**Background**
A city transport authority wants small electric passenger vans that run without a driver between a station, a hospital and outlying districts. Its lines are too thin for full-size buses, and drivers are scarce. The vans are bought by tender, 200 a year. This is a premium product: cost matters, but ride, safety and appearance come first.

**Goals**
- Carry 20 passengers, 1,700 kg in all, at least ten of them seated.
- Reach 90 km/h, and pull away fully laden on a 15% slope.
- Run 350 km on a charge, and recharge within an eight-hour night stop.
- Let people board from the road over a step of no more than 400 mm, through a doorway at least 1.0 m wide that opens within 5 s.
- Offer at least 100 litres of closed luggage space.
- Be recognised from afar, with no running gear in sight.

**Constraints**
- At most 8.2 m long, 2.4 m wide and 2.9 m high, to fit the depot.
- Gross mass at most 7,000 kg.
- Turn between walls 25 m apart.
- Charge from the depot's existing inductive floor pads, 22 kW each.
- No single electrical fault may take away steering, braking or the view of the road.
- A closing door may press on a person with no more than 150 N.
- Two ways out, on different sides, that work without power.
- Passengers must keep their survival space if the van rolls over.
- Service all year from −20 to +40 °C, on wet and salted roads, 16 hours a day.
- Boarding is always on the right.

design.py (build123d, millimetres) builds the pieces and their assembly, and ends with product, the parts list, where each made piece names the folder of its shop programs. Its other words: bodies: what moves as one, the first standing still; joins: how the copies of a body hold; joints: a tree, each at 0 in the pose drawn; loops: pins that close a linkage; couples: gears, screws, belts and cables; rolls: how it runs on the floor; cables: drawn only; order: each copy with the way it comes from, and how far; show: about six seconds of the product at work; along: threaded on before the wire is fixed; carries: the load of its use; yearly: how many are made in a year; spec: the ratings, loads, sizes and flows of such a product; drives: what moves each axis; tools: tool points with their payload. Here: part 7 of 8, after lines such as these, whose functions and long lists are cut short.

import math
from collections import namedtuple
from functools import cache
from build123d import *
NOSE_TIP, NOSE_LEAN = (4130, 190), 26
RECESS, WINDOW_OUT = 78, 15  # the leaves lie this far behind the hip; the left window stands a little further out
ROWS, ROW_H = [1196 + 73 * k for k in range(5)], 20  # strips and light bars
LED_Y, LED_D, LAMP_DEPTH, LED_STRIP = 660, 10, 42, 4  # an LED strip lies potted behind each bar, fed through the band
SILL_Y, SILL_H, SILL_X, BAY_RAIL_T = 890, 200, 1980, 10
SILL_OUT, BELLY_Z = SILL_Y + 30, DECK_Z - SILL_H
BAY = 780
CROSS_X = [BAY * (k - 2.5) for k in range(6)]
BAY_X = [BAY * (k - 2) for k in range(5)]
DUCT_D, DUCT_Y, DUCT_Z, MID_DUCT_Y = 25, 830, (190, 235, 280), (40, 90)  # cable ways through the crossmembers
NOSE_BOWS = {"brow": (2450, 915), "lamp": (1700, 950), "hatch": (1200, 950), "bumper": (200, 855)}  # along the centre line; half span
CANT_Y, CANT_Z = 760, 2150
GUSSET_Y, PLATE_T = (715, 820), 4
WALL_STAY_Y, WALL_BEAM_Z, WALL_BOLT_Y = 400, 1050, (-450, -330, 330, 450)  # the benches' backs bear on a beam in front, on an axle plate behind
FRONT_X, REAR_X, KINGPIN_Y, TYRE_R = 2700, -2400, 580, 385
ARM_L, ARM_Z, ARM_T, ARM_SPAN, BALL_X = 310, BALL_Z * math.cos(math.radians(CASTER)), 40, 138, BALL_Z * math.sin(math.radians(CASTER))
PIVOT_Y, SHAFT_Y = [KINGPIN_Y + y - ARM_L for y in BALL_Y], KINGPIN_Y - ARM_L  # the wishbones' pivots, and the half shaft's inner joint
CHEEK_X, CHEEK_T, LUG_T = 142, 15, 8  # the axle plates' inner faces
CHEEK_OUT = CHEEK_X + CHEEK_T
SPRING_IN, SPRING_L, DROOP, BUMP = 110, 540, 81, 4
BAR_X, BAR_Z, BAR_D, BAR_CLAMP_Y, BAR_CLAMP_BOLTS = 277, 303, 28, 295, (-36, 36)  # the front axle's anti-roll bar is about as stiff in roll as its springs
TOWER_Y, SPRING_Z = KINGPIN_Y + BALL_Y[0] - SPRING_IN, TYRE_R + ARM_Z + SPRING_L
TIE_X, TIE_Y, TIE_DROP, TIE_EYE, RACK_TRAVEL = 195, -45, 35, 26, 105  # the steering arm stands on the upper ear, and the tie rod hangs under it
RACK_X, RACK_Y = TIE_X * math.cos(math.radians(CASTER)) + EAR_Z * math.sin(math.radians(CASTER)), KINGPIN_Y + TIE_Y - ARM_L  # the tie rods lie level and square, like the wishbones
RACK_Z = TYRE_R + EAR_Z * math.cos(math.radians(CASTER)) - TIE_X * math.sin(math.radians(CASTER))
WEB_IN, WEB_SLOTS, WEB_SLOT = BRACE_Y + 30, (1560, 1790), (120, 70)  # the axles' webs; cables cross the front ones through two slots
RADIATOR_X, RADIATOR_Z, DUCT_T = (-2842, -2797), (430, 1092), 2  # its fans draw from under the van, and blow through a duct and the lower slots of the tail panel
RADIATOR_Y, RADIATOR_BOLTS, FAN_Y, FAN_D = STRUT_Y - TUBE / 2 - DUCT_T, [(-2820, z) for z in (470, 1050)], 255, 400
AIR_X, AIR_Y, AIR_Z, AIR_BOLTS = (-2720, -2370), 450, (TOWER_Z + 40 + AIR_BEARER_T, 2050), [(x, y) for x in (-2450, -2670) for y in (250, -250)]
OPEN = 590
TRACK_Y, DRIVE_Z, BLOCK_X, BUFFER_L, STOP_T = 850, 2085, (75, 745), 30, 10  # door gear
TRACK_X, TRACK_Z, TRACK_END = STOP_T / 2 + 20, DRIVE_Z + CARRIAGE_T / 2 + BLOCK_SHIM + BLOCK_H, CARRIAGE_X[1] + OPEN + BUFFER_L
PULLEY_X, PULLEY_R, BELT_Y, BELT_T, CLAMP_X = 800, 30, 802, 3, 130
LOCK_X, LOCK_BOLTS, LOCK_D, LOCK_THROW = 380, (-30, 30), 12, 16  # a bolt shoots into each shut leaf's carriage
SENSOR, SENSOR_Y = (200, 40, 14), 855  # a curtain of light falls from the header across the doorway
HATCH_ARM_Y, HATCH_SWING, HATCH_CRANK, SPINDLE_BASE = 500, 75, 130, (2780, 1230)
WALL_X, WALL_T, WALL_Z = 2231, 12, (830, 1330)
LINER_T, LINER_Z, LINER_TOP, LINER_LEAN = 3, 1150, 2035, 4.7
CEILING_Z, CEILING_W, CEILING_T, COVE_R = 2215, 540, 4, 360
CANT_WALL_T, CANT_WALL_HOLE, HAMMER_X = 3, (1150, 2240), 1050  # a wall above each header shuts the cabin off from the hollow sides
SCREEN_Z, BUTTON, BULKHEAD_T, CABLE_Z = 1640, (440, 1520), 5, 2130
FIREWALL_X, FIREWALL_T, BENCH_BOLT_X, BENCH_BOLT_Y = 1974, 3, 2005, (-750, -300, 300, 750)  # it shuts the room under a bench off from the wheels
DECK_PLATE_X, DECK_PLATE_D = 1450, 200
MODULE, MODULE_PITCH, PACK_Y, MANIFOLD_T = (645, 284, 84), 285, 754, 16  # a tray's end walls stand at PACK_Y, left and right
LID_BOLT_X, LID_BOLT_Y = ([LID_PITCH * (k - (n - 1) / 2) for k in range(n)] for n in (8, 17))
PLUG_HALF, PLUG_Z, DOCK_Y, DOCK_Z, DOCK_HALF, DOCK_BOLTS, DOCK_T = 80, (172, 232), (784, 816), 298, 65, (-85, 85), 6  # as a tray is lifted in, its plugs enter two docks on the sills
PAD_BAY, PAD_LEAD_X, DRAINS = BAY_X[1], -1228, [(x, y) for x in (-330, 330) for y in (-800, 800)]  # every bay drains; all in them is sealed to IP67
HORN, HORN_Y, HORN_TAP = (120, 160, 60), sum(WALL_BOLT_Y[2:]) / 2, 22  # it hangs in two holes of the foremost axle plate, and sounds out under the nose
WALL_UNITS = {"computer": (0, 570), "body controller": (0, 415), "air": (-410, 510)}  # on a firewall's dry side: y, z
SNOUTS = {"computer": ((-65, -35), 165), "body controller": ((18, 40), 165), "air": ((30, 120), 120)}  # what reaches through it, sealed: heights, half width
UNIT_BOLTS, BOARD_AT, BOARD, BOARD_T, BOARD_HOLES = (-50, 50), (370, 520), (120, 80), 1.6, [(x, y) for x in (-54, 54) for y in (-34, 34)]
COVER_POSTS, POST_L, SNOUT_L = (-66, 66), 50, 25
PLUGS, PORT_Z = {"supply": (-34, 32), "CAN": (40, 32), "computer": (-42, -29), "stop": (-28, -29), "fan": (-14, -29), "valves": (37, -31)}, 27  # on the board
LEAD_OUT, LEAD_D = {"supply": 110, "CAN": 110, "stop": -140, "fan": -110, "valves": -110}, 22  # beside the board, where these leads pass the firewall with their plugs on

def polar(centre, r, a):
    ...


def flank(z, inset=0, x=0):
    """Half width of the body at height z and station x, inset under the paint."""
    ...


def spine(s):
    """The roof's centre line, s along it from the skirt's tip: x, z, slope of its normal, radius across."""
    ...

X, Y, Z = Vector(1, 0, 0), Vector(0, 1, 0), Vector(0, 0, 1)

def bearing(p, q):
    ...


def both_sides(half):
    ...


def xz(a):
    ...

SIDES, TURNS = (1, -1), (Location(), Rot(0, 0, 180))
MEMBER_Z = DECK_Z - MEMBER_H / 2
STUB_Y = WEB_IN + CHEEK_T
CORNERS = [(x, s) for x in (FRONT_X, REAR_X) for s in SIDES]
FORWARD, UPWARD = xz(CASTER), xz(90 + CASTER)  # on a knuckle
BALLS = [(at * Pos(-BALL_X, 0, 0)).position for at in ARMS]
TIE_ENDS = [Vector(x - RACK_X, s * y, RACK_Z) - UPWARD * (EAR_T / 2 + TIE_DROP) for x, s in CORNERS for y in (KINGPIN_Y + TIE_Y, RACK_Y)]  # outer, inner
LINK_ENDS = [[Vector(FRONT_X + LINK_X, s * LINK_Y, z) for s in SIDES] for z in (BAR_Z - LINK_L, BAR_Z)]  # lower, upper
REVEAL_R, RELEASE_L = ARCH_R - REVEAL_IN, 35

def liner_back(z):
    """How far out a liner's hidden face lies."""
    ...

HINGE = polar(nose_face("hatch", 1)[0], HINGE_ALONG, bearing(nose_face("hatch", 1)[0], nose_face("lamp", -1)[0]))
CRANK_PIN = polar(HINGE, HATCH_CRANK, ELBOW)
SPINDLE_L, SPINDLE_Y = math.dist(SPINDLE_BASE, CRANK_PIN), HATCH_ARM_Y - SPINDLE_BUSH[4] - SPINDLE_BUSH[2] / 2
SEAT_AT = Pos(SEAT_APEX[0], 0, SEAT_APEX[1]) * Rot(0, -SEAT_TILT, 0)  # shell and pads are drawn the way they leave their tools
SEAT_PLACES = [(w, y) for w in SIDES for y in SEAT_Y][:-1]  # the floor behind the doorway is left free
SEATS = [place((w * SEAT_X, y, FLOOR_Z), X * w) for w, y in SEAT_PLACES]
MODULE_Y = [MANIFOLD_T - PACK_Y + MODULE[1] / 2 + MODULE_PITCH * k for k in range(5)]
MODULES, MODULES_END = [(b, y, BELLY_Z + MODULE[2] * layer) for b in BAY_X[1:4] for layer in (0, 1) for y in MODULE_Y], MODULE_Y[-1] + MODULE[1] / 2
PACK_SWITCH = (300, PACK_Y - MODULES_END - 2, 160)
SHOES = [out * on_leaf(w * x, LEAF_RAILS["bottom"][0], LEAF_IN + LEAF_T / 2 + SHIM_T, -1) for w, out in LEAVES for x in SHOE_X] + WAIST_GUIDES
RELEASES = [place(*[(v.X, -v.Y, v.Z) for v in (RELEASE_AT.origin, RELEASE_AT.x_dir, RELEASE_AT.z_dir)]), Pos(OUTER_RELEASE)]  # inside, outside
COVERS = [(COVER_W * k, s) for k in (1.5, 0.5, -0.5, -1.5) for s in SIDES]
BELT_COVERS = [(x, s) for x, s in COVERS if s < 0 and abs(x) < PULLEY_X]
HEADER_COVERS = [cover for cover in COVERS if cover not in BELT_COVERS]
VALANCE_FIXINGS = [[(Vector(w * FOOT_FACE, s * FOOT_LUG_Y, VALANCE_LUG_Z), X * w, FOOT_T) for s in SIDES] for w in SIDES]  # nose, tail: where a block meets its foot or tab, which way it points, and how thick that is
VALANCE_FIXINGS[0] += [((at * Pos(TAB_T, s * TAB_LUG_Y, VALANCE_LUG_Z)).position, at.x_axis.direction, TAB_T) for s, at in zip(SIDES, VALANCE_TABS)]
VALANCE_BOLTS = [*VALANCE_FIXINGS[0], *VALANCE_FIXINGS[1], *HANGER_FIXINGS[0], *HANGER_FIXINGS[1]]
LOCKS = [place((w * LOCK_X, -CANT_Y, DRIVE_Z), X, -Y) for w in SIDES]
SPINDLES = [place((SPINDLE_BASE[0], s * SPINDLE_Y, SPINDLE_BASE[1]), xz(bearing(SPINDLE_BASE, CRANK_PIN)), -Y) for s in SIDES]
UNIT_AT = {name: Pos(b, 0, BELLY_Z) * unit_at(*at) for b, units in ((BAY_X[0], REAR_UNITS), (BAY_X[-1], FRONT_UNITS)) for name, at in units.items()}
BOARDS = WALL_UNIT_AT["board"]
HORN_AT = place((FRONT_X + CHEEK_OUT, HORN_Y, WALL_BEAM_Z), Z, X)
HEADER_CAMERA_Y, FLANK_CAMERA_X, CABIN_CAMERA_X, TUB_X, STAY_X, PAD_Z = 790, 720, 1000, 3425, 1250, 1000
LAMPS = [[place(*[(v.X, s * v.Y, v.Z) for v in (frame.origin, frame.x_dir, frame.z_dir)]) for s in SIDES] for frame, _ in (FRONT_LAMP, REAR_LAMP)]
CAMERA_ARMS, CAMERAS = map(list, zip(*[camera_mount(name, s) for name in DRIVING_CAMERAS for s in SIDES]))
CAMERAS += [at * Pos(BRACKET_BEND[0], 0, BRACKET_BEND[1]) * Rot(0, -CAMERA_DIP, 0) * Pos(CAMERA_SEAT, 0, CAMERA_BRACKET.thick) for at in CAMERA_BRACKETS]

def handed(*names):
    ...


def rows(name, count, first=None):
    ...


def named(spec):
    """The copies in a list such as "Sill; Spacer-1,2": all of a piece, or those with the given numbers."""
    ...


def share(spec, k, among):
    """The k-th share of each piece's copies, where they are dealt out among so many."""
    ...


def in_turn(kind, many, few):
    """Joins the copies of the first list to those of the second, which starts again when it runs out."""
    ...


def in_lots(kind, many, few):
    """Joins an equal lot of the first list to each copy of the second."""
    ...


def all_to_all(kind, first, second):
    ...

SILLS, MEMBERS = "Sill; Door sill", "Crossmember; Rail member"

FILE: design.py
all_to_all("glue", "Arch seal", "Arch trim a-2; Arch trim b-2")
in_turn("glue", "Valance tab", "Front skirt left; Front skirt right")
in_turn("glue", "Nose lip; Tail lip; Side lip", "Nose valance; Tail valance; Side valance")
in_turn("glue", "Bearer tape; Waist tape; Belt tape; Quarter tape", "Glass bearer; Waist rail; Belt rail; Quarter rail")
in_lots("glue", "Pillar tape; Tail pillar tape", "Front hoop; Rear hoop; Tail hoop")
in_turn("glue", "Roof tape; Hoop tape; Brow tape; Lamp tape; Lintel tape; Bumper tape; Tail tape", "Roof bow; Front hoop; Rear hoop; Tail hoop; Brow bow; Lamp bow; Lintel bow; Bumper bow; Tail bow")
for panel, carriers in {"Nose panel": "Hoop tape-1; Brow tape; Lamp tape; Lintel tape", "Lamp carrier": "Lintel tape; Front light a", "Front roof": "Hoop tape-1; Roof tape-1,2",
                        "Middle roof": "Roof tape-2,3,4", "Rear roof": "Roof tape-4; Hoop tape-2,3", "Tail panel": "Tail tape-1,2,3; Rear light a",
                        "Nose skirt": "Bumper tape; " + "; ".join(rows("Nose rib", 1)), "Tail skirt": "Tail tape-4; Tail rib",
                        "Side valance-1": "Pillar foot-1,3; Valance stay-1,3", "Side valance-2": "Pillar foot-2,4; Valance stay-2,4"}.items():
    all_to_all("glue", panel, carriers)
for n, side in ((1, "left"), (2, "right")):
    five = ",".join(str(n + 2 * k) for k in range(5))
    front_trim, rear_trim = ("Arch trim a-1", "Arch trim b-1") if n == 1 else ("Arch trim b-2", "Arch trim a-2")
    for panel, carriers in {"Front side": f"Pillar tape-{n}; Waist tape-{n}; Belt tape-{n}; {front_trim}; Front strip-{five}; " + "; ".join(f"Front light {row}-{n}" for row in "bcde"),
                            "Rear side": f"Pillar tape-{n + 2}; Tail pillar tape-{n}; Quarter tape-{n},{n + 2}; {rear_trim}; " + "; ".join(f"{name}-{n}" for name in rows("Rear strip", 2)),
                            "Front shoulder": f"Pillar tape-{n}; Belt tape-{n}; Roof tape-1; Header {side}", "Header": "Roof tape-2",
                            "Rear shoulder": f"Pillar tape-{n + 2}; Tail pillar tape-{n}; Quarter tape-{n + 2}; Roof tape-3,4; Header {side}",
                            "Front skirt": f"Pillar tape-{n}; Nose skirt; Front side {side}; Front rib-{five}",
                            "Rear skirt": f"Pillar tape-{n + 2}; Tail skirt; Rear side {side}; " + "; ".join(f"{name}-{n}" for name in rows("Rear rib", 2)),
                            "Nose band": f"Lamp tape; Lintel tape; Front lamp-{n}; " + "; ".join(f"Front light {row}-{n}" for row in "bcde"),
                            "Tail band": f"Tail tape-3; Tail panel; Rear lamp-{n}; " + "; ".join(f"Rear light {row}-{n}" for row in "bcde"),
                            "Nose glass": f"Bearer tape-{n}; Brow tape; Lamp tape", "Front glass": f"Bearer tape-{n}; Roof tape-1", "Middle glass": "Roof tape-1,2,3",
                            "Rear glass": f"Roof tape-3,4; Bearer tape-{n + 2},{n + 4}", "Tail glass": "Tail tape-1,2"}.items():
        all_to_all("glue", f"{panel} {side}", carriers)

CORNER_NAMES, WHEEL_PIECES = ["front left", "front right", "rear left", "rear right"], "Hub; Brake disc; Rim; Tyre; Wheel nut"
CALIPERS = named("Caliper; Parking caliper")
BODIES, JOINTS, LOOPS, DRIVES, COUPLES = {"frame": named(SILLS)}, [], [], [], []


def xyz(v):
    return [round(c, 4) for c in v]


def joint(name, kind, on, body, spec, at, axis, **more):
    BODIES[body] = named(spec)
    JOINTS.append({"name": name, "type": kind, "on": on, "moves": body, "at": xyz(at), "axis": xyz(axis), **more})


def drive(name, by, rated, peak, speed, **more):
    DRIVES.append({"joint": name, "by": named(by), "rated": rated, "peak": peak, "speed": speed, **more})


joint("steering", "slide", "frame", "rack", "Rack bar; Tie stud-2,4; Tie nut-2,4", (FRONT_X - RACK_X, 0, RACK_Z), Y, range=[-RACK_TRAVEL, RACK_TRAVEL])
drive("steering", "Rack housing; Rack bar", 15000, 22000, 90)
for k, (name, (x, s)) in enumerate(zip(CORNER_NAMES, CORNERS)):
    n, rear = k + 1, x < 0
    point = lambda y, z: (x, s * y, TYRE_R + z)
    joint(f"{name} strut swing", "hinge", "frame", f"{name} bellows", f"Spring bellows-{n}", point(TOWER_Y, ARM_Z + SPRING_L), X)
    joint(f"{name} ride height", "slide", f"{name} bellows", f"{name} piston", f"Spring piston-{n}", point(TOWER_Y, ARM_Z), -Z, range=[-BUMP, DROOP])
    drive(f"{name} ride height", f"Spring bellows-{n}; Spring piston-{n}", 25000, 32000, 12)
    joint(f"{name} upper pivot", "hinge", "frame", f"{name} upper arm", share("Wishbone; Pivot bush; Ball socket", 2 * k, 8) + f"; Lower spring bolt-{n}; Lower spring nut-{n}; Eye sleeve-{n}; Slip sleeve-{n}; Spring washer-{n}", point(PIVOT_Y[0], ARM_Z), X)
    joint(f"{name} lower pivot", "hinge", "frame", f"{name} lower arm", share("Wishbone; Pivot bush; Ball socket", 2 * k + 1, 8) + f"; Lower link stud-{n}; Link nut-{n}" * (not rear), point(PIVOT_Y[1], -ARM_Z), X)
    joint(f"{name} kingpin", "ball", f"{name} upper arm", f"{name} knuckle", share("Knuckle; Ball stud; Ball nut; Hub carrier; Hub screw; Caliper screw; Steering arm; Arm screw; Arm dowel", k, 4) + f"; {CALIPERS[k]}; Tie stud-{2 * k + 1}; Tie nut-{2 * k + 1}", BALLS[2 * k], Z)
    joint(f"{name} tie", "ball", "frame" if rear else "rack", f"{name} tie rod", f"Tie rod-{n}", TIE_ENDS[2 * k + 1], Y)
    joint(f"{name} wheel", "hinge", f"{name} knuckle", f"{name} wheel", share(WHEEL_PIECES, k, 4) + f"; Outer joint-{k - 1}; Axle nut-{k - 1}" * rear, point(KINGPIN_Y + 120, 0), Y)
    LOOPS += [{"between": [f"{name} piston", f"{name} upper arm"], "at": xyz(point(TOWER_Y, ARM_Z)), "axis": xyz(X)},
              {"between": [f"{name} lower arm", f"{name} knuckle"], "type": "ball", "at": xyz(BALLS[2 * k + 1]), "axis": xyz(Z)},
              {"between": [f"{name} tie rod", f"{name} knuckle"], "type": "ball", "at": xyz(TIE_ENDS[2 * k]), "axis": xyz(Z)}]
    if rear:
        joint(f"{name} output", "hinge", "frame", f"{name} output", f"Drive output-{k - 1}; Inner joint-{k - 1}", point(SHAFT_Y, 0), Y)
        joint(f"{name} inner cage", "hinge", f"{name} output", f"{name} inner cage", f"Joint cage-{2 * k - 3}", point(SHAFT_Y, 0), X)
        joint(f"{name} half shaft", "hinge", f"{name} inner cage", f"{name} half shaft", f"Half shaft-{k - 1}", point(SHAFT_Y, 0), Z)
        joint(f"{name} outer cage", "hinge", f"{name} half shaft", f"{name} outer cage", f"Joint cage-{2 * k - 2}", point(KINGPIN_Y, 0), Z)
        LOOPS.append({"between": [f"{name} outer cage", f"{name} wheel"], "at": xyz(point(KINGPIN_Y, 0)), "axis": xyz(X)})
        drive(f"{name} output", f"Drive case; Drive output-{k - 1}", 1500, 3000, 4200, brake=True)
    else:
        side = name.split()[1]
        joint(f"{name} anti-roll bar", "hinge", "frame", f"{name} bar half", f"Anti roll bar {side}; Upper link stud-{n}; Link nut-{n + 2}", (x + BAR_X, s * BAR_CLAMP_Y, BAR_Z), Y)
        joint(f"{name} drop link", "ball", f"{name} lower arm", f"{name} drop link", f"Drop link {side}", LINK_ENDS[0][k], Z)
        LOOPS.append({"between": [f"{name} drop link", f"{name} bar half"], "type": "ball", "at": xyz(LINK_ENDS[1][k]), "axis": xyz(Y)})

LEAF_PIECES = "Stile; Stile rib; Edge seal; Leaf stay; Bottom rail; Leaf rail; Leaf lip; Top rail; Carriage plate; Belt arm; Belt clamp; Clamp screw; Leaf strip; Door block; Block shim; Block screw"
SHOE_PIECES = "Guide shoe; Shoe shim; Shoe screw"  # a third of them on each leaf, and a third on the rings
LEAF_TAPES = [share("Stile tape; Stay tape; Bottom tape; Leaf tape", k, 2) + f"; Top tape-{k + 1}" for k in (0, 1)]

for k, (name, w, hand) in enumerate((("front leaf", 1, "b"), ("rear leaf", -1, "a"))):
    joint(name, "slide", "frame", name, f"{share(LEAF_PIECES, k, 2)}; {share(SHOE_PIECES, k, 3)}; {share('Leaf rib', k, 4)}; {LEAF_TAPES[k]}; Door card-{k + 1}; Leaf glass {hand}; Leaf liner {hand}; Leaf panel {hand}-1",
          (w * OPEN, -TRACK_Y, TRACK_Z - 10), X * w, range=[-OPEN, 0])
    joint(f"{name} lock", "slide", "frame", f"{name} bolt", share("Lock bolt; Release knob", k, 2), LOCKS[k].position, -Y, range=[0, LOCK_THROW], after={"front leaf": -OPEN})
    drive(f"{name} lock", share("Door lock; Lock bolt", k, 2), 60, 120, 50)
joint("door motor", "hinge", "frame", "door pulley", "Door motor shaft; Door pulley; Set screw", (PULLEY_X, -BELT_Y, DRIVE_Z), Y)
joint("door idler", "hinge", "frame", "door idler", "Door idler", (-PULLEY_X, -BELT_Y, DRIVE_Z), Y)
drive("front leaf", "Door motor; Door motor shaft", 150, 300, 200, brake=True)  # the motor's current is held to 150 N both ways; a curtain or a touched edge reverses it
BELT_FEED = math.radians(PULLEY_R + BELT_T / 2)
COUPLES += [{"follows": "door motor", "drive": "front leaf", "ratio": round(1 / BELT_FEED, 5), "between": ["Door pulley-1", "Belt clamp-1"], "belt": "Door belt-1"},
            {"follows": "rear leaf", "drive": "door motor", "ratio": round(BELT_FEED, 5), "between": ["Belt clamp-2", "Door pulley-1"], "belt": "Door belt-1"},
            {"follows": "door idler", "drive": "door motor", "between": ["Door idler-1", "Door pulley-1"], "belt": "Door belt-1"}]
joint("hatch", "hinge", "frame", "hatch", "Hatch; Hatch rib; Hatch tape; Lower hatch rib; Lower hatch tape; Hatch stay; Hatch arm; Spindle bush-3,4; Spindle washer-3,4; Spindle bolt-3,4; Spindle nut-3,4", (HINGE[0], 0, HINGE[1]), -Y, range=[0, HATCH_SWING])
drive("hatch", "Spindle tube-1; Spindle rod-1", 120, 180, 15, brake=True)
for n, (side, s) in enumerate((("left", 1), ("right", -1)), 1):
    base, pin = ((x, s * SPINDLE_Y, z) for x, z in (SPINDLE_BASE, CRANK_PIN))
    joint(f"{side} spindle swing", "hinge", "frame", f"{side} spindle", f"Spindle tube-{n}", base, Y)
    joint(f"{side} spindle stroke", "slide", f"{side} spindle", f"{side} spindle rod", f"Spindle rod-{n}", base, xz(bearing(SPINDLE_BASE, CRANK_PIN)))
    LOOPS.append({"between": [f"{side} spindle rod", "hatch"], "at": xyz(pin), "axis": xyz(Y)})


def put(spec, *moves):
    """One step of the assembly; the moves lead from the place outward."""
    what, moves = [spec] if spec[0] == "@" else named(spec), [Vector(m) for m in moves]
    if len(moves) == 1:
        return [{"put": what, "from": xyz(moves[0].normalized()), "travel": round(moves[0].length)}]
    return [{"put": what, "path": [xyz(m) for m in moves]} if moves else {"put": what}]


def swung(steps, at, angle):
    """The same steps, with the last piece leaving its place by turning about y first."""
    return [*steps[:-1], {**steps[-1], "turn": {"at": [at[0], 0, at[1]], "axis": [0, -1, 0], "angle": angle}}]


def in_pairs(spec, *moves, flip=(1, -1, 1)):
    """Odd copies come in as given, even ones mirrored."""
    odd, even = ("; ".join(c for c in named(spec) if int(c.split("-")[1]) % 2 == k) for k in (1, 0))
    return put(odd, *moves) + put(even, *[[c * f for c, f in zip(m, flip)] for m in moves])


def both_ends(spec, *moves):
    return in_pairs(spec, *moves, flip=(-1, 1, 1))


def aside(name, steps, *moves):
    """Built on the bench, then put in."""
    return [{"group": name, "steps": steps}, *put("@" + name, *moves)]


def corner_steps(k):
    """Knuckle, hub, brake, wishbones and strut of one corner."""
    n, s, own = k + 1, CORNERS[k][1], lambda spec: share(spec, k, 4)
    steps = put(own("Knuckle")) + put(own("Hub carrier; Hub"), Y * 100 * s) + put(own("Hub screw"), Y * -150 * s)
    for i, up in ((2 * k + 1, 1), (2 * k + 2, -1)):
        arm = put(f"Wishbone-{i}") + both_ends(f"Pivot bush-{2 * i - 1},{2 * i}", X * 80 * up) + put(f"Ball socket-{i}; Ball stud-{i}", Z * -100 * up)
        steps += aside(f"wishbone {i}", arm, UPWARD * 150 * up) + put(f"Ball nut-{i}", UPWARD * -28 * up, Y * -150 * s)
    strut_steps = put(own("Spring piston; Spring bellows")) + put(f"Eye sleeve-{n},{n + 4}", X * 60)
    return (steps + put(own("Arm dowel"), FORWARD * -50) + put(own("Steering arm"), FORWARD * -100) + put(own("Arm screw"), FORWARD * -100) + put(own("Brake disc"), Y * 200 * s)
            + put(CALIPERS[k], FORWARD * 150) + put(own("Caliper screw"), FORWARD * 150) + aside(f"strut {n}", strut_steps, UP) + put(f"Slip sleeve-{n}", X * 80)
            + put(f"Spring washer-{n}", X * -60) + put(f"Lower spring bolt-{n}", X * -220) + put(f"Lower spring nut-{n}", X * 60))


def wheel_steps(k):
    n, s = k + 1, CORNERS[k][1]
    return put(f"Rim-{n}; Tyre-{n}", Y * 400 * s) + put(share("Wheel nut", k, 4), Y * 100 * s)


def shoe_steps(k):
    away = SHOES[k].y_axis.direction * 60
    return put(f"Shoe shim-{k + 1}", away) + put(f"Guide shoe-{k + 1}", away) + put(share("Shoe screw", k, len(SHOES)), away)


def leaf_steps(k, w, hand):
    own = lambda spec: share(spec, k, 2)
    return (put(own("Stile")) + put(own("Stile rib"), Y * 100) + put(own("Bottom rail; Leaf rail; Top rail"), X * 100 * w) + put(own("Leaf stay"), X * 600 * w) + put(own("Leaf lip"), UP) + put(own("Carriage plate"), Y * 100)
            + put(own("Belt arm"), Y * 100) + put(LEAF_TAPES[k], Y * -50) + put(f"Leaf liner {hand}", Y * 100) + put(own("Door card"), Y * 100) + put(f"Leaf panel {hand}-1; Leaf glass {hand}", Y * -100)
            + put(f"{own('Leaf strip')}; {share('Leaf rib', k, 4)}", Y * -50) + put(own("Edge seal"), X * -50 * w) + shoe_steps(2 * k) + shoe_steps(2 * k + 1))


def unit_steps(plate_name, units, screws):
    return put(plate_name) + put(units, Z * 250) + put("Unit screw-" + ",".join(map(str, screws)), Z * -40)


def firewall_steps(k):
    """One firewall, and what hangs on its dry side."""
    n, inward, own = k + 1, X * -SIDES[k], lambda spec: share(spec, k, 2)
    wall = put(own("Firewall")) + put(own("Standoff; Cover post; Wall grommet"), inward * -60) + put(own("Firewall nut"), Z * -20)
    return (aside(f"firewall {n}", wall, Z * 10, inward * 1950, OUT) + put(own("Firewall bolt"), Z * 50, inward * 1950, OUT)
            + put(own("Computer; Body controller; Controller board; Air vent"), inward * 1750, OUT) + put(own("Computer screw"), inward * -40)
            + put(own("Board screw"), inward * 60) + put(own("Board cover"), inward * 1950, OUT) + put(own("Post screw"), inward * 60))


def camera_steps(k):
    up = CAMERAS[k].z_axis.direction
    return put(f"Camera-{k + 1}", up * 40) + put(share("Camera screw", k, len(CAMERAS)), up * -20)


LEFT, UP, DOWN, FORE, AFT, OUT = Y * 600, Z * 300, Z * -300, X * 300, X * -300, Y * -2200
bumper_up, lintel_up, lamp_up, brow_up = (xz(spine(NOSE_BOWS[n][0])[2] + 90) * 150 for n in ("bumper", "hatch", "lamp", "brow"))
# The frame is welded up in its jig
ORDER = put("Sill") + put(f"{MEMBERS}; End stub-1,3", -LEFT) + put("Front web-1; Rear web-1", -LEFT) + put("End member", -LEFT) + put("Front web-2; Rear web-2", -LEFT) + put("End stub-2,4", -LEFT)
ORDER += put("Door sill", -LEFT) + put("Seat rail; Dock bracket", UP) + put("Bay rail", DOWN)
ORDER += put("Front link; Front brace", FORE) + put("Axle plate-2", FORE) + put("Wall stay", AFT) + put("Wall beam", AFT) + put("Spacer-1,2,3,4,9,10", FORE) + put("Axle plate-1", FORE)
ORDER += put("Rear link", AFT) + put("Axle plate-3", AFT) + put("Spacer-5,6,7,8", AFT) + put("Axle plate-4", AFT) + put("Spring lug", DOWN)
ORDER += put("Front crash rail; Front tie", FORE) + put("Crash beam-1", FORE) + put("Bar carrier", DOWN) + put("Rear crash rail; Toe lug", AFT) + put("Crash beam-2", AFT)
ORDER += in_pairs("Nose hanger; Tail hanger; Spindle lug; Pillar foot; Valance stay", LEFT) + put("Release bracket", -LEFT) + put("Air bearer", UP) + put("Window post", LEFT) + put("Window rail", UP)
ORDER += put("Front hoop; Rear hoop", Z * 2400) + put("Rear tie", AFT) + put("Tail hoop", AFT) + put("Front end gusset", AFT) + put("Rear end gusset", FORE)
ORDER += put("Ring foot", UP) + put("Front ring; Rear ring", Z * 2400) + in_pairs("Ring gusset", LEFT) + put("Cant stub", UP)
ORDER += put("Cant rail", UP) + put("Window hanger", LEFT) + put("Window head", LEFT) + put("Stop bracket; Track bracket; Motor bracket; Idler bracket", -LEFT) + put("Track bar", DOWN) + put("Cover lug", UP)
ORDER += put("High gusset; Low gusset", UP) + put("Roof bow", UP)
ORDER += in_pairs("Hatch strut; Low tail strut", LEFT) + put("Bumper bow", -bumper_up) + put("Lintel bow", lintel_up) + in_pairs("Hinge strut", LEFT) + in_pairs("Hinge sleeve", LEFT) + put("Lamp bow", lamp_up)
ORDER += in_pairs("Glass strut", LEFT) + put("Brow bow", brow_up) + put("Tail bow-4", AFT + DOWN) + put("Tail bow-3", UP) + in_pairs("Belt tail strut", LEFT) + put("Tail bow-2", UP)
ORDER += in_pairs("Mid tail strut", LEFT) + put("Tail bow-1", UP) + in_pairs("Camera arm", LEFT)
ORDER += in_pairs("Brow strut; Top tail strut; Rear cant; Waist rail; Belt rail; Quarter rail", LEFT) + put("Glass bearer", UP)
ORDER += put("Radiator cheek", X * -500) + put("Duct floor; Duct roof", X * -500)
ORDER += put("Horn", FORE) + put("Horn bolt", X * -50)
ORDER += in_pairs("Wheel housing-3,4", Z * -10, X * 80, Y * -130, Z * -1000)
# The rear axle goes up into it whole; the front corners slide in from the sides
axle = put("Drive case; Drive output")
for k in (2, 3):
    out = Y * CORNERS[k][1]
    axle += put(share("Inner joint; Joint cage; Half shaft; Outer joint", k - 2, 2), out * 100) + aside(CORNER_NAMES[k], corner_steps(k), out * 500) + put(f"Axle nut-{k - 1}", out * 80)
    axle += wheel_steps(k)
ORDER += aside("rear axle", axle, Z * -1300) + put("Drive shim-1,2,5,6", Y * -250) + put("Drive shim-3,4,7,8", Y * 250)
ORDER += put("Drive bolt-1,2,3,4", X * 60) + in_pairs("Drive bolt-5,6,7,8", X * -90, DOWN, flip=(1, 1, -1))
ORDER += put("Rack housing; Rack bar", Z * -170, Y * 1300) + put("Rack bolt", X * 60)
for k in (0, 1):
    out = Y * CORNERS[k][1]
    ORDER += aside(CORNER_NAMES[k], corner_steps(k), out * 300, Z * -1200) + put(f"Wheel housing-{k + 1}", Z * -10, out * 900)
for k, (_, s) in enumerate(CORNERS):
    ORDER += put(f"Upper spring bolt-{k + 1}", X * -101, Y * 200 * s) + put(f"Spring washer-{k + 5}", X * 50)
ORDER += in_pairs("Upper spring nut", X * 50, Z * -40, Y * 200)
for k, (x, s) in enumerate(CORNERS):
    ORDER += put(share("Pivot shim", k, 4), Y * 120 * s) + put(share("Pivot shaft", k, 4), X * math.copysign(2 * CHEEK_OUT + 4, x), Y * 100 * s)
    for i, up in ((2 * k, 1), (2 * k + 1, -1)):
        ORDER += both_ends(share("Pivot washer", i, 8), X * 5 * up, Y * -80 * s * up) + both_ends(share("Pivot bolt", i, 8), X * 42 * up, Y * -80 * s * up)
    ORDER += put(share("Tie rod; Tie stud", k, 4), UPWARD * -70, X * -60, Y * 900 * s if x > 0 else Z * -600) + put(share("Tie nut", k, 4), UPWARD * 24, X * -60, *[Z * -60, Y * 900 * s] * (x > 0))
bar = put("Anti roll bar left; Anti roll bar right; Bar clamp")
for n, side, s in ((1, "left", 1), (2, "right", -1)):
    bar += put(f"Drop link {side}; Lower link stud-{n}; Upper link stud-{n}", Y * 100 * s) + put(f"Link nut-{n + 2}", Y * -50 * s)
ORDER += aside("anti-roll bar", bar, X * 80, DOWN) + put("Bar bolt", Z * -50) + put("Link nut-1,2", X * -23, Z * -100) + wheel_steps(0) + wheel_steps(1)
# Battery and bays, from below
ORDER += put("Grommet", X * 70) + put("Power dock; Coolant dock", DOWN) + put("Dock screw", DOWN)
for k in range(3):
    own = lambda spec: share(spec, k, 3)
    modules = named(own("Battery module"))
    tray = put(own("Battery plate")) + put(own("Tray side"), UP) + put(own("Tray end"), UP) + put(own("Burst vent"), Z * -30) + put(own("Vent nut"), UP)
    nuts, row = named(own("Lid nut")), len(LID_BOLT_Y)
    tray += put("; ".join(nuts[:row]), Z * -20, X * -60, UP) + put("; ".join(nuts[row:2 * row]), Z * -20, X * 60, UP) + put("; ".join(nuts[2 * row:]), Z * -20)
    tray += put(own("Pack switch"), Y * -70, UP) + both_ends(own("Coolant manifold"), (-25, 10, 0), UP) + put("; ".join(modules[:5]), UP) + put("; ".join(modules[5:]), UP) + put(own("Coolant plug"), Y * -100)
    ORDER += aside(f"battery {k + 1}", tray + aside(f"lid {k + 1}", put(own("Battery lid")) + put(own("Lid gasket"), Z * -20), UP) + put(own("Lid screw"), Z * 50), DOWN)
ORDER += aside("rear bay", unit_steps("Rear bay plate", "Junction box; Converter; Heat pump; Pad grommet", range(1, 9)), DOWN)
ORDER += aside("front bay", unit_steps("Front bay plate", "Backup battery; Brake unit; Compressor; Valve block; Reservoir", range(9, 21)), DOWN)
ORDER += put("Bay bolt; Edge bolt", DOWN) + put("Charging pad", DOWN) + put("Pad bolt", DOWN) + put("Radiator", Z * 2000) + in_pairs("Radiator screw", Y * 30)
# Hatch frame and door gear
hatch = put("Hatch rib") + put("Hatch arm", lintel_up) + put("Hatch stay", -lintel_up) + put("Lower hatch rib", -lintel_up) + in_pairs("Hinge bush", Y * 60)
ORDER += put("Luggage tub", Z * 120, X * 1000) + swung(aside("hatch frame", hatch, Z * -170, X * 1200), HINGE, 60)
ORDER += in_pairs("Hinge washer", Y * -40) + in_pairs("Hinge bolt", Y * -150) + in_pairs("Hinge nut", Y * 60)
for n, s in ((1, 1), (2, -1)):
    ORDER += aside(f"spindle {n}", put(f"Spindle tube-{n}; Spindle rod-{n}") + put(f"Spindle bush-{n},{n + 2}", Y * 40 * s), Y * -60 * s, Z * 100)
ORDER += in_pairs("Spindle washer", Y * -40) + in_pairs("Spindle bolt", Y * -80) + in_pairs("Spindle nut", Y * 25)
ORDER += put("Door motor; Door motor shaft", Y * 200) + put("Motor screw", -LEFT) + put("Door pulley; Door idler", Y * -21, DOWN) + put("Set screw", X * 60) + put("Idler screw", -LEFT) + put("Idler nut", Y * 100)
ORDER += put("Door buffer-1,4", FORE) + put("Door buffer-2,3", AFT) + put("Door track; Door block", Y * -60, DOWN) + put("Door lock; Lock bolt", DOWN) + put("Lock screw", DOWN)
ORDER += [{**put("Track screw", DOWN)[0], "aside": {block: [x, 0, 0] for block, x in zip(named("Door block"), (-80, -30, 80, 30))}}]
# The cabin is fitted out through the open right side
ORDER += put("Air unit", Z * 2, X * 600, DOWN, X * 2000, DOWN, OUT) + in_pairs("Air screw", Z * -40, Y * -150, Z * -140, X * 2400)
ORDER += aside("ceiling ducts", put("Front hanger") + put("Air duct", DOWN) + put("Rear hanger", UP), Z * -480, X * 6000)
ORDER += put("Plain plank; Door plank; Outer plank; Inner plank", Z * 100, OUT)
ORDER += put("End plank-1,2,3,4; Service plank-1", Z * 100, X * -900, OUT) + put("End plank-5,6,7,8; Service plank-2", Z * 100, X * 900, OUT)
ORDER += put("Threshold", -LEFT) + put("Step screw", -LEFT) + both_ends("Wall liner", Y * -60, Z * 10, X * -1100, OUT) + both_ends("Door liner", Y * 60, Z * 10, X * -1100, OUT)
ORDER += both_ends("Deck plate", Z * 100, X * -DECK_PLATE_X, OUT) + both_ends("End wall", X * -2000, OUT)
ORDER += put("Front wall screw", X * -100) + put("Rear wall screw", X * 100) + put("Wall nut-1,2,3,4", X * 60) + put("Wall nut-5,6,7,8", X * -20)
ORDER += put("Front bulkhead", X * -200, Z * -800, X * -1800, OUT) + put("Rear bulkhead", X * 200, Z * -800, X * 1800, OUT)
for k, (w, s) in enumerate((w, s) for w in SIDES for s in SIDES):
    end, n = ("Front", "Rear")[w < 0], k % 2 + 1
    wall = put(f"{end} cant wall-{n}") + put(f"Header shelf-{k + 1}", DOWN) + put(f"Cant grommet-{n}", Y * -30 * s) * (w > 0)
    ORDER += aside(f"cant wall {k + 1}", wall, Y * -20 * s, Z * -300, Y * -150 * s, Z * -500, X * -WALL_X / 2 * w, OUT)
for k, w in enumerate(SIDES):
    own = lambda spec: share(spec, k, 2)
    ORDER += firewall_steps(k) + aside(f"bench {k + 1}", put(own("Bench base")) + put(own("Grille nut"), X * 20 * w), X * -80 * w, Z * 10, X * -1800 * w, OUT)
    ORDER += put(own("Bench screw"), Z * 50, X * -2000 * w, OUT) + put(own("Bench grille"), X * -1700 * w, OUT) + put(own("Grille screw"), X * -50 * w)
ORDER += put("Bench cushion", UP) + both_ends("Bench back", AFT + UP) + both_ends("Headrest rail", X * -2000, OUT)
ORDER += [step for n, w in ((1, 1), (2, 1), (3, -1), (4, -1)) for step in put(f"Upper liner-{n}", X * -1500 * w, Z * 20, OUT)]
for n, w in ((1, 1), (2, -1)):
    cove = put(f"Cove-{n}") + put(f"Screen-{n}; Stop button-{n}", X * -100 * w) + put(f"Button nut-{n}", X * 80 * w)
    ORDER += aside(f"cove {n}", cove, X * -1640 * w, DOWN, OUT)
ORDER += put("Headrest", Z * 30) + put("Headliner", Z * -1200, OUT) + put("Ledge; Wall pad", Y * -300) + put("Hammer", Z * 50) + put("Window reveal a; Window reveal b", LEFT)
ORDER += put("Door reveal a; Door reveal b", -LEFT) + put("Door seal", -LEFT) + shoe_steps(4) + shoe_steps(5)
ORDER += put("Release handle-1", RELEASES[0].z_axis.direction * 80) + put("Release nut-1", RELEASES[0].z_axis.direction * -50, -LEFT)
for k, (at, (w, _)) in enumerate(zip(SEATS, SEAT_PLACES)):
    own, lift = lambda spec: share(spec, k, len(SEATS)), (at * SEAT_AT).z_axis.direction * 200
    seat = put(own("Seat foot")) + put(own("Pedestal"), UP) + put(own("Seat spine"), UP) + put(own("Seat shell"), lift) + put(own("Seat pad"), lift) + put(own("Head pad"), lift)
    ORDER += aside(f"seat {k + 1}", seat, Z * 20, X * -850 * w, OUT)
ORDER += put("Seat screw", Z * 50)
# The leaves go in at their closed place and slide into their pockets; there they are screwed to their blocks and clamped to the belt
for k, (w, hand) in enumerate(((1, "b"), (-1, "a"))):
    ORDER += aside(f"leaf {k + 1}", leaf_steps(k, w, hand), X * -OPEN * w, Z * -34, -LEFT)
    ORDER[-1]["aside"] = {f"Door block-{2 * k + 1}": [140 * w, 0, 0]}
    ORDER += put(share("Block shim", k, 2), Y * 55, X * -60 * w, Z * -20, Y * 50, Z * -400, X * -940 * w, OUT) + put(share("Block screw", k, 2), Z * -30, Y * 100, Z * -400, X * -1000 * w, OUT)
ORDER += put("Release handle-2", Z * 45, -LEFT) + put("Release nut-2", DOWN) + [{"put": named("Door belt"), "in_place": "wound"}]
for k, w in enumerate(SIDES):
    to_door = Z * -20 * w, Y * 100, Z * -500, X * -700 * w, OUT
    ORDER += put(f"Belt clamp-{k + 1}", *to_door) + put(share("Clamp screw", k, 2), *to_door)
for k, (x, s) in sorted(enumerate(COVERS), key=lambda cover: cover[1] in HEADER_COVERS):
    if (x, s) in BELT_COVERS:
        n = BELT_COVERS.index((x, s)) + 1
        ORDER += aside(f"belt cover {n}", put(f"Belt cover-{n}") + put(f"Door sensor-{n}", UP) + put(f"Header seal {'ba'[n - 1]}", Y * -50), Z * -10, Y * 30, Z * -590, X * -x, OUT)
    else:
        ORDER += put(f"Header cover-{HEADER_COVERS.index((x, s)) + 1}", Y * -100 * s, Z * -600, X * -x, OUT)
    ORDER += put(share("Cover screw", k, len(COVERS)), Y * -40 * s, Z * -600, X * -x, OUT)
ORDER += put("Release knob", Y * 100)
for k in range(len(CAMERAS)):
    n = k + 1 - len(CAMERA_ARMS)
    ORDER += aside(f"header camera {n}", put(f"Camera bracket-{n}") + camera_steps(k), DOWN) if n > 0 else camera_steps(k)
# Glass, skins and trim are bonded on from outside
ORDER += put("Roof tape; Hoop tape; Bearer tape", UP) + put("Brow tape; Lamp tape; Lintel tape; Bumper tape; Hatch tape; Lower hatch tape", FORE) + put("Tail tape", AFT)
ORDER += in_pairs("Pillar tape; Tail pillar tape; Waist tape; Belt tape; Quarter tape", LEFT) + put("Window tape; Top tape-3,4; Window seal", LEFT)
ORDER += put("Leaf panel a-2; Window glass", LEFT) + put("Leaf panel b-2", LEFT) + put("; ".join([*rows("Window strip", 1), share("Leaf rib", 1, 2)]), LEFT)
for end, lamp, lamps, out, centre in (("Tail", "Rear", LAMPS[1], AFT, ["Tail skirt", "Tail panel"]), ("Nose", "Front", LAMPS[0], xz(NOSE_LEAN) * 300, ["Nose skirt", "Lamp carrier", "Nose panel", "Hatch"])):
    for name in centre:
        ORDER += put(name, out)
    for n, side in ((1, "left"), (2, "right")):
        ORDER += aside(f"{end} band {side}".lower(), put(f"{end} band {side}") + put(f"{lamp} lamp-{n}", lamps[n - 1].z_axis.direction * -100), out) + put(f"{end} glass {side}", out)
ORDER += put("Front roof; Middle roof; Rear roof", UP) + put("; ".join(handed("Front glass", "Middle glass", "Rear glass")), UP)
for side, s, trims in (("left", 1, ("a-1", "b-1")), ("right", -1, ("b-2", "a-2"))):
    halves = [step for end, trim in zip(("Front", "Rear"), trims) for step in aside(f"{end} side {side}".lower(), put(f"{end} side {side}") + put(f"Arch trim {trim}", LEFT * -s), LEFT * s)]
    ORDER += halves if s > 0 else aside("door side", put("Arch seal") + halves, -LEFT)
    for end in ("Front", "Rear"):
        ORDER += aside(f"{end} skirt {side}".lower(), put(f"{end} skirt {side}") + put(f"Skirt trim-{1 + (s < 0) + 2 * (end == 'Rear')}", LEFT * -s), LEFT * s)
    ORDER += put(f"Header {side}", LEFT * s) + put(f"Front shoulder {side}; Rear shoulder {side}", LEFT * s)
ORDER += in_pairs("; ".join(["Front strip", "Front rib", *rows("Rear strip", 2), *rows("Rear rib", 2), "Side valance"]), LEFT) + put("Side lip", DOWN)
ORDER += put("; ".join([*rows("Front light", 2), *rows("Nose rib", 1)]), FORE) + put("; ".join([*rows("Rear light", 2), "Tail rib"]), AFT)
ORDER += in_pairs("Valance tab", Y * -30, DOWN)
first = 1
for end, fixings in zip(("Nose", "Tail"), VALANCE_FIXINGS):
    ORDER += aside(f"{end.lower()} valance", put(f"{end} valance") + put(f"{end} block; Valance block-" + ",".join(str(first + k) for k in range(len(fixings))), UP) + put(f"{end} lip", DOWN), DOWN)
    first += len(fixings)
ORDER += [step for n, (_, way, _) in enumerate(VALANCE_BOLTS, 1) for step in put(f"Valance bolt-{n}", way * -50)]


def cable(d, finish, *path, end_on="frame", carried=0):
    """A cable along a run of corners, rounded to four diameters; its last points ride on the body end_on."""
    path, through = [Vector(p) for p in path], []
    for k, (p, q) in enumerate(zip(path, path[1:])):
        way, cut = (q - p).normalized(), min(4 * d, (q - p).length / 2.2)
        ends = [p + way * cut * (k > 0), q - way * cut * (k < len(path) - 2)]
        through += [[end_on if k + i >= len(path) - carried else "frame", [round(c, 1) for c in at], xyz(way)] for i, at in enumerate(ends)]
    return {"d": d, "finish": finish, "through": through}


def beside(s, a):
    """y and z of a small line that shares the top cable way with a 48 V cable."""
    y, z = polar((DUCT_Y, DUCT_Z[-1]), 7.3, a)
    return s * y, z


def lead(w, name):
    """From a plug of the controller board at one end, out of its cover and through the firewall."""
    x, y = PLUGS[name]
    out = LEAD_OUT.get(name, WALL_UNITS["computer"][0] + 190 - BOARD_AT[0])
    return [(BOARDS[w < 0] * Pos(x, v, z)).position for v, z in [(y, 18), (math.copysign(48, y), PORT_Z), (out, PORT_Z)] + [(out, -70)] * (name in LEAD_OUT)]


def plug(w, name, y, reach=60):
    """From the sealed plug of a unit on a firewall, so far into the wheel bay."""
    z = WALL_UNITS[name][1] + sum(SNOUTS[name][0]) / 2
    return [(w * (FIREWALL_X + SNOUT_L + out), y, z) for out in (0, reach)]


def climb(w, y, z):
    """Out from under a bench, and up behind its end wall to the height z."""
    x = RISER_X if w > 0 else -RISER_X + 20
    return [(w * 2170, y, 720), (x, y, 760), (x, y, z)]


def riser(w, name, y, z):
    return plug(w, name, y, 90) + climb(w, y, z)


def overhead(y, z):
    """From behind the front bulkhead to behind the rear one, between the ceiling ducts."""
    return [(x, y, at) for x, at in both_sides([(RISER_X, z), (2195, z), (2040, CEILING_Z + 13)])]


def feed(w, name, y, end, s, z):
    """From a unit at the end w, up and out to the side s behind the bulkhead at this or the other end."""
    there = [(end * RISER_X, y, z)] if w != end else []
    return (riser(w, name, y, z) if w == end else riser(w, name, y, z)[:-1] + overhead(y, CABLE_Z - 15)[::w]) + there + [(end * RISER_X, s * 600, z)]


def slot(k, s, dx=0, dz=0):
    """Inward through a slot of the front web on the side s."""
    return [(WEB_SLOTS[k] + dx, s * y, MEMBER_Z + dz) for y in (STUB_Y + 45, WEB_IN - 45)]


def docked(s, finish, first, last):
    """The three trays in series along one sill, from dock to dock, and back by the lowest cable way."""
    y, z = s * sum(DOCK_Y) / 2, (PLUG_Z[1] + DOCK_Z) / 2 - 10
    leave = lambda b, w: [(b + w * DOCK_HALF, y, z), (b + w * 150, y, z), (b + w * 270, s * DUCT_Y, MID)]
    return [cable(16, finish, *leave(-BAY, -1), *first), *[cable(16, finish, *leave(b, -1), *leave(b - BAY, 1)[::-1]) for b in (0, BAY)],
            cable(16, finish, *leave(BAY, 1)[:2], (BAY + 260, y, z), (BAY + 260, s * DUCT_Y, LOW - 15), (BAY + 140, s * DUCT_Y, LOW), *last)]


ORANGE, WIRE, HOSE, AIR, EARTH = "#f07010 rubber", "black rubber", "#303030 rubber", "#3060c0 plastic", "#b8c020 rubber"
(LOW, MID, HIGH), (NEAR, WIDE), END_X, RISER_X = DUCT_Z, MID_DUCT_Y, CROSS_X[-1], WALL_X + 70
BODY, COMPUTER = "body controller", "computer"
CABLES = docked(1, ORANGE, [(-1420, DUCT_Y, MID), (-1420, 750, MID)], [(-1520, DUCT_Y, LOW), (-1520, 750, LOW)])
for b in BAY_X[1:4]:  # flat links put a bay's ten modules in series, from its switch box along the lower layer and back along the upper
    layers, end = (BELLY_Z + 22, BELLY_Z + 2 * MODULE[2] - 22), MANIFOLD_T - PACK_Y
    ends = [(b + (-1) ** k * MODULE[0] / 2, (-1) ** k, y + MODULE_PITCH / 2, z) for k, y in enumerate(MODULE_Y[:-1]) for z in layers]
    CABLES += [cable(4, ORANGE, (x + 2 * w, y - 50, z), (x + 4 * w, y - 30, z), (x + 4 * w, y + 30, z), (x + 2 * w, y + 50, z)) for x, w, y, z in ends]
    CABLES += [cable(4, ORANGE, (b, end - 2, LOW - 20), (b, end - 8, LOW), (b, end - 8, MID), (b, end - 2, MID + 20))]
    CABLES += [cable(4, ORANGE, (b + 220, MODULES_END, z), (b + 220, MODULES_END + 30, z), (b + PACK_SWITCH[0] / 2, MODULES_END + 30, z)) for z in layers]
    CABLES += [cable(5, WIRE, (b, DOCK_Y[1], 270), (b, DUCT_Y - 4, 270), (b - 80, *beside(1, 0)))]
CABLES += [cable(16, ORANGE, (x, 370, 248), (x, y, HIGH), (-2120, y, HIGH), (-2120, y, 660), (REAR_X + 40, y, 680), (REAR_X + 40, y, 615)) for x, y in ((-1700, WIDE), (-1650, NEAR))]
CABLES += [cable(8, ORANGE, (x, 370, LOW), (x, 300, LOW)) for x in (-1730, -1400)] + [cable(8, ORANGE, (-1560, 370, 170), (-1560, -80, 170))]
CABLES += [cable(16, ORANGE, (-1350, 450, MID), (PAD_LEAD_X, 450, MID), (PAD_LEAD_X, 0, MID), (PAD_LEAD_X, 0, BELLY_Z - 2 * PLATE_T))]
# The two 48 V rails
CABLES += [cable(10, WIRE, (-1820, 300, 170), (-1820, DUCT_Y, 170), (-1700, DUCT_Y - 5, HIGH), (1360, DUCT_Y - 5, HIGH), (1360, 740, 250)),
           cable(10, WIRE, (-1330, 0, 170), (-1330, -40, 170), (-1255, -40, 200), (-1255, 5 - DUCT_Y, HIGH), (1360, 5 - DUCT_Y, HIGH), (1360, -560, 250))]
RACK_BACK, BAY_END = FRONT_X - RACK_X - 74, END_X - 65
CABLES += [cable(9, WIRE, (1450, y, MID), (WEB_SLOTS[0], y, MID), *slot(0, s), (WEB_SLOTS[0], s * 110, MID), (1800, s * 110, MID), (BAY_END, s * WIDE, MID), (2330, s * WIDE, MID), (2330, s * 50, RACK_Z + 110), (RACK_BACK, s * 50, RACK_Z + 110))
           for s, y in ((1, 600), (-1, -420))]
CABLES += [cable(8, WIRE, (1450, 520, 170), (1655, 520, 170)), cable(8, WIRE, (1450, -440, 160), (1665, -440, 160)),
           cable(8, WIRE, (1450, -340, 215), (1530, -340, 215), *slot(0, -1, -30, -20), (1600, -150, 215), (BAY_END, -150, 215), (BAY_END, 150, 215), *slot(1, 1, 25, -20)[::-1], (1810, 380, 185), (1810, 430, 185))]
for w, y, low, high in ((1, WIDE, [(1450, 480, LOW), (1530, 480, LOW), *slot(0, 1, -30, -20), (1600, 130, LOW), (1800, 130, LOW), (BAY_END, WIDE, LOW)],
                         [(1450, 500, 265), (1590, 500, 265), *slot(0, 1, 30, 20), (1660, 130, HIGH), (1800, 130, HIGH), (BAY_END, WIDE, HIGH)]),
                        (-1, -NEAR, [(-1490, 0, LOW), (-1490, -NEAR, LOW)], [(-1510, 0, 200), (-1510, -NEAR, 205), (-1700, -NEAR, HIGH)])):
    socket, inlet = plug(w, BODY, y), lead(w, "supply")
    CABLES += [cable(8, WIRE, *low, (socket[1][0], y, LOW), *socket[::-1]), cable(8, WIRE, *high, (inlet[-1].X, y, HIGH), (inlet[-1].X, y, inlet[-1].Z), *inlet[::-1])]
# Each board feeds its computer; the front one the air valves, the rear one the radiator's fans
FAN_AT = Vector(RADIATOR_X[1] + 70, FAN_Y, sum(RADIATOR_Z) / 2)
CABLES += [cable(6, WIRE, *lead(w, "computer")) for w in SIDES]
CABLES += [cable(6, WIRE, *lead(-1, "fan"), (-2110, -120, 600), (-2200, 40, 750), (-2620, 40, 750), FAN_AT + X * 60, FAN_AT), cable(8, WIRE, *riser(-1, BODY, 30, 1260), (AIR_X[1], 30, 1260)),
           cable(5, WIRE, *lead(1, "valves"), (2075, -NEAR, 560), (2075, -NEAR, HIGH), (BAY_END, -NEAR, HIGH), (BAY_END, -150, 260), *slot(1, -1, 30, 20)[::-1], (1850, -560, 160), (1850, -630, 160), (1805, -630, 160)),
           cable(8, AIR, (1685, -340, 219), (1580, -340, 219), *slot(0, -1, 20, -18), (1580, -85, 225)), cable(8, AIR, (1545, -82, 250), *slot(0, -1, -15, 18)[::-1], (1545, -700, 170), (1715, -700, 170))]
# CAN: each computer reaches its board and body controller, and one motor of the rack and one half of the brake unit
for w in SIDES:
    CABLES += [cable(4, WIRE, *lead(w, "CAN"), (w * 2044, w * 200, 560), *plug(w, COMPUTER, w * 158, 45)[::-1]), cable(4, WIRE, *plug(w, COMPUTER, w * -158, 30), *plug(w, BODY, w * -158, 30)[::-1])]
CABLES += [cable(5, WIRE, *plug(1, COMPUTER, NEAR, 35), (2034, NEAR, HIGH), (BAY_END, NEAR, HIGH), (BAY_END, 150, 260), *slot(1, 1, 0, 20)[::-1], (1790, 380, 170), (1790, 430, 170)),
           cable(5, WIRE, *plug(1, COMPUTER, 110), (2340, 50, RACK_Z + 150), (RACK_BACK, 50, RACK_Z + 150)),
           cable(6, WIRE, *plug(-1, COMPUTER, NEAR, 35), (-2034, NEAR, LOW), (-1895, NEAR, LOW), (-1895, *beside(-1, 0)), (1600, *beside(-1, 0)), *slot(0, -1, 35, 5), (1660, -130, LOW), (1860, -130, LOW), (BAY_END, -NEAR, LOW)),
           cable(5, WIRE, (BAY_END, -NEAR, LOW), (2080, -NEAR, LOW), (2300, -NEAR, 200), (2300, -50, RACK_Z + 150), (RACK_BACK, -50, RACK_Z + 150)),
           cable(4, WIRE, (BAY_END, -NEAR, LOW), (BAY_END, 130, LOW), *slot(1, 1, -20, -20)[::-1], (1750, 380, 170), (1750, 430, 170)),
           cable(4, WIRE, (1825, 460, 150), (1850, 460, 160), *slot(1, 1, 42), (BAY_END + 12, 150, MID), (BAY_END + 12, -150, MID), *slot(1, -1, 42)[::-1], (1850, -400, 160), (1815, -400, 150)),
           cable(5, WIRE, (1655, 670, 160), (1600, 670, 160), (1500, *beside(1, 0)), (-1660, *beside(1, 0)), (-1660, 750, 250)),
           cable(5, WIRE, (-1770, 500, MID), (-1850, 500, MID), (-1850, WIDE, MID + 4), (-2059, WIDE, MID + 4), *plug(-1, COMPUTER, WIDE)[::-1]),
           cable(5, WIRE, *plug(-1, COMPUTER, 110), (-2190, 140, 680), (REAR_X + 80, 140, 680), (REAR_X + 80, 140, 615)),
           cable(8, EARTH, (REAR_X - 60, 150, 615), (REAR_X - 60, 150, 680), (REAR_X - 90, 215, 720), (REAR_X - CHEEK_X, 215, 720)),
           cable(8, EARTH, (-1400, 750, 160), (-1400, SILL_Y - 30, 160))]
# The minus of each converter and backup battery goes to a weld stud with a bare seat on the nearest cross member; studs and lugs are not drawn
CABLES += [cable(10, WIRE, *[(CROSS_X[k] + w * (30 + off), UNIT_AT[name].position.Y + 50, 185) for off in (reach, 0)])
           for name, k, w, reach in (("converter a", 0, 1, 60), ("converter b", 1, -1, 60), ("battery a", -2, 1, 70), ("battery b", -2, 1, 70))]
# The stop loop: from each board to its button, from button to button over the headliner, and from the boards' relays to brake unit and junction box
BUTTON_BACKS = [[(w * x, w * BUTTON[0], BUTTON[1]) for x in (2340, WALL_X + 41)] for w in SIDES]
CABLES += [cable(5, WIRE, *lead(w, "stop"), (w * 2100, w * 120, 580), *climb(w, w * 20, BUTTON[1]), *back) for w, back in zip(SIDES, BUTTON_BACKS)]
CABLES += [cable(5, WIRE, *BUTTON_BACKS[0][::-1], (2340, 22, BUTTON[1]), *overhead(22, CABLE_Z), (-2340, 22, BUTTON[1]), *BUTTON_BACKS[1]),
           cable(4, WIRE, *lead(1, "stop"), (2044, 120, 470), (2044, NEAR, 400), (2044, NEAR, LOW), (BAY_END, NEAR, LOW), (BAY_END, 150, 210), *slot(1, 1, 5, -22)[::-1], (1730, 380, 170), (1730, 430, 170)),
           cable(4, WIRE, *lead(-1, "stop"), (-2044, -120, 470), (-2044, WIDE, 400), (-2044, WIDE, MID - 4), (-1830, WIDE, MID - 4), (-1830, 540, MID), (-1770, 540, MID))]

# Coolant
CABLES += docked(-1, HOSE, [(-1420, -DUCT_Y, MID), (-1420, -760, 165), (-1420, -680, 165)], [(-1640, -DUCT_Y, LOW), (-1640, -760, 165), (-1640, -680, 165)])
TANK_X, TANK_Y, DRIVE_PORT_Z = RADIATOR_X[1] + 20, 50 - RADIATOR_Y, TYRE_R + 199
CABLES += [cable(16, HOSE, (-1820, -200, 165), (-1868, -200, 165), (-1868, -WIDE, MID), (-2190, -WIDE, MID), (-2190, -WIDE, 725), (REAR_X + 30, -WIDE, 725), (REAR_X + 30, -WIDE, DRIVE_PORT_Z)),
           cable(16, HOSE, (REAR_X - 30, -140, DRIVE_PORT_Z), (REAR_X - 30, -140, 735), (-2640, -140, 735), (-2680, TANK_Y, 1040), (TANK_X, TANK_Y, 1040)),
           cable(16, HOSE, (TANK_X, TANK_Y, 480), (-2680, TANK_Y, 480), (-2640, -20, 760), (-2210, -20, 760), (-2130, -WIDE, 600), (-2130, -WIDE, HIGH), (-1868, -WIDE, HIGH), (-1868, -400, 165), (-1820, -400, 165))]
CABLES += [cable(16, HOSE, (-1820, y, 165), (-1872, y, 165), (-1872, duct, LOW), (-1960, duct, LOW), (-2095, duct, LOW), (-2095, duct * 1.3, 600), *climb(-1, duct * 1.3, 1260), (AIR_X[1], duct * 1.3, 1260))
           for y, duct in ((-300, -WIDE), (-140, WIDE))]
CABLES += [cable(12, HOSE, (-2620, 0, AIR_Z[0]), (-2620, 0, 1100), (-2680, -20, 1000), (-2680, -20, 250))]  # the air unit's water drains to the road
CABLES += [cable(16, HOSE, (x, -80, 160), (x, 0, 160)) for x in (-1700, -1660, -1460, -1420)]
# Screens, lamps and cameras
for k, w in enumerate(SIDES):
    CABLES += [cable(6, WIRE, *riser(w, BODY, 0, SCREEN_Z), (w * (WALL_X - CEILING_T), 0, SCREEN_Z))]
    CABLES += [cable(5, WIRE, *feed(w * s, BODY, s * (60 if s > 0 else 6 + 6 * k), w, s, ROWS[2]), *[(at * Pos(0, 0, -depth)).position for depth in (200, LAMP_DEPTH)]) for s, at in zip(SIDES, LAMPS[k])]
CAMERA_HOSTS = (1, -1, -1, 1, 1, -1)  # of each pair, ahead, corner and tail, the front computer (1) reads one and the rear computer the other
for k, at in enumerate(CAMERAS):
    w, s, back = math.copysign(1, at.position.X), math.copysign(1, at.position.Y), [(at * Pos(x, 0, 13)).position for x in (-55, -11)]
    if k < len(CAMERA_ARMS):
        host = CAMERA_HOSTS[k]
        CABLES += [cable(4, WIRE, *feed(host, COMPUTER, s * (60 + 3 * k) if host == w else 4 * k - 2, w, s, at.position.Z - 60), (back[0].X - w * 80, back[0].Y, back[0].Z - 30), *back)]
    else:
        y, run, under = s * (k + 2), s * (HEADER_CAMERA_Y + 13), LINER_TOP - 13
        CABLES += [cable(4, WIRE, *riser(w, COMPUTER, y, CABLE_Z + 12), (w * 2180, y, CABLE_Z + 12), (w * 2190, s * 570, 2070), (w * 2190, s * 640, under), (w * 1900, run, under), (back[0].X + w * 100, run, under),
                         (back[0].X, back[0].Y, under), back[1])]
# Door motor, locks with their curtains, and hatch spindles
HEADER_Y, HEADER_Z = -727, CANT_Z + 20
HEADER = lambda y, dx: [*riser(1, BODY, y, CABLE_Z - 10), (2190, y, CABLE_Z - 10), (2000, -400, CANT_WALL_HOLE[1]), (CANT_WALL_HOLE[0] + dx, -400, CANT_WALL_HOLE[1]),
                        (CANT_WALL_HOLE[0] + dx, -745, CANT_WALL_HOLE[1]), (CANT_WALL_HOLE[0] + dx, HEADER_Y, HEADER_Z + 25)]
CABLES += [cable(8, WIRE, *HEADER(-18, 4), (1154, HEADER_Y, DRIVE_Z), (PULLEY_X + 200, -745, DRIVE_Z))]
for w in SIDES:
    x, rim = w * LOCK_X, flank(2045, RECESS - WINDOW_OUT / 2)
    CABLES += [cable(5, WIRE, *HEADER(-24, -4), (1100, HEADER_Y, HEADER_Z), (x + 100, HEADER_Y, HEADER_Z), (x + 100, HEADER_Y, DRIVE_Z), (x + 60, -CANT_Y, DRIVE_Z - 10), (x + 20, -CANT_Y, DRIVE_Z - 10)),
               cable(4, WIRE, (x - 20, -CANT_Y, DRIVE_Z - 10), (x - 140, -CANT_Y, DRIVE_Z - 10), (x - 140, -CANT_Y, LINER_TOP + 6), (x - 140, -SENSOR_Y, LINER_TOP + 6), (x - SENSOR[0] / 2, -SENSOR_Y, LINER_TOP + 6)),
               cable(4, WIRE, (w * 240, -rim, 2050), (w * 240, -rim, 2130), (w * 240, -800, 2195), (w * 240, HEADER_Y, 2195), (w * 240, HEADER_Y, DRIVE_Z), (x - w * 20, -745, DRIVE_Z))]
    # The release cables climb behind the front ring, and run along the header to each lock
    behind = lambda x, z: (x, -liner_back(z) - 5, z)
    header = [behind(1650, LINER_TOP - 20), (1650, -830, LINER_TOP + 15), (1650, -750, LINER_TOP + 12), (x, -750 + 4 * w, LINER_TOP + 9), (x, -750 + 4 * w, DRIVE_Z - 25)]
    inner, outer = ([(at * Pos(0, 0, -RELEASE_L - reach)).position for reach in (0, 35)] for at in RELEASES)
    CABLES += [cable(5, WIRE, *inner, behind(1400, 1520), behind(1650, 1580), *header), cable(5, WIRE, *outer, (900, -960, 110), (1650, -935, 140), (1650, -930, 360), behind(1650, 600), behind(1650, LINER_Z), *header)]
CABLES += [cable(5, WIRE, *riser(1, BODY, s * 125, 1300), (SPINDLE_BASE[0], s * 400, 1320), (at * Pos(70, 0, s * 18)).position, end_on=f"{side} spindle", carried=1) for s, side, at in zip(SIDES, ("left", "right"), SPINDLES)]
CABLES += [cable(5, WIRE, *riser(1, BODY, 100, 0)[:3], (2400, 100, 790), (2940, 100, 790), (2940, 100, WALL_BEAM_Z), *[(HORN_AT * Pos(0, HORN[1] / 2 + off, HORN[2] / 2)).position for off in (60, 0)])]  # the horn
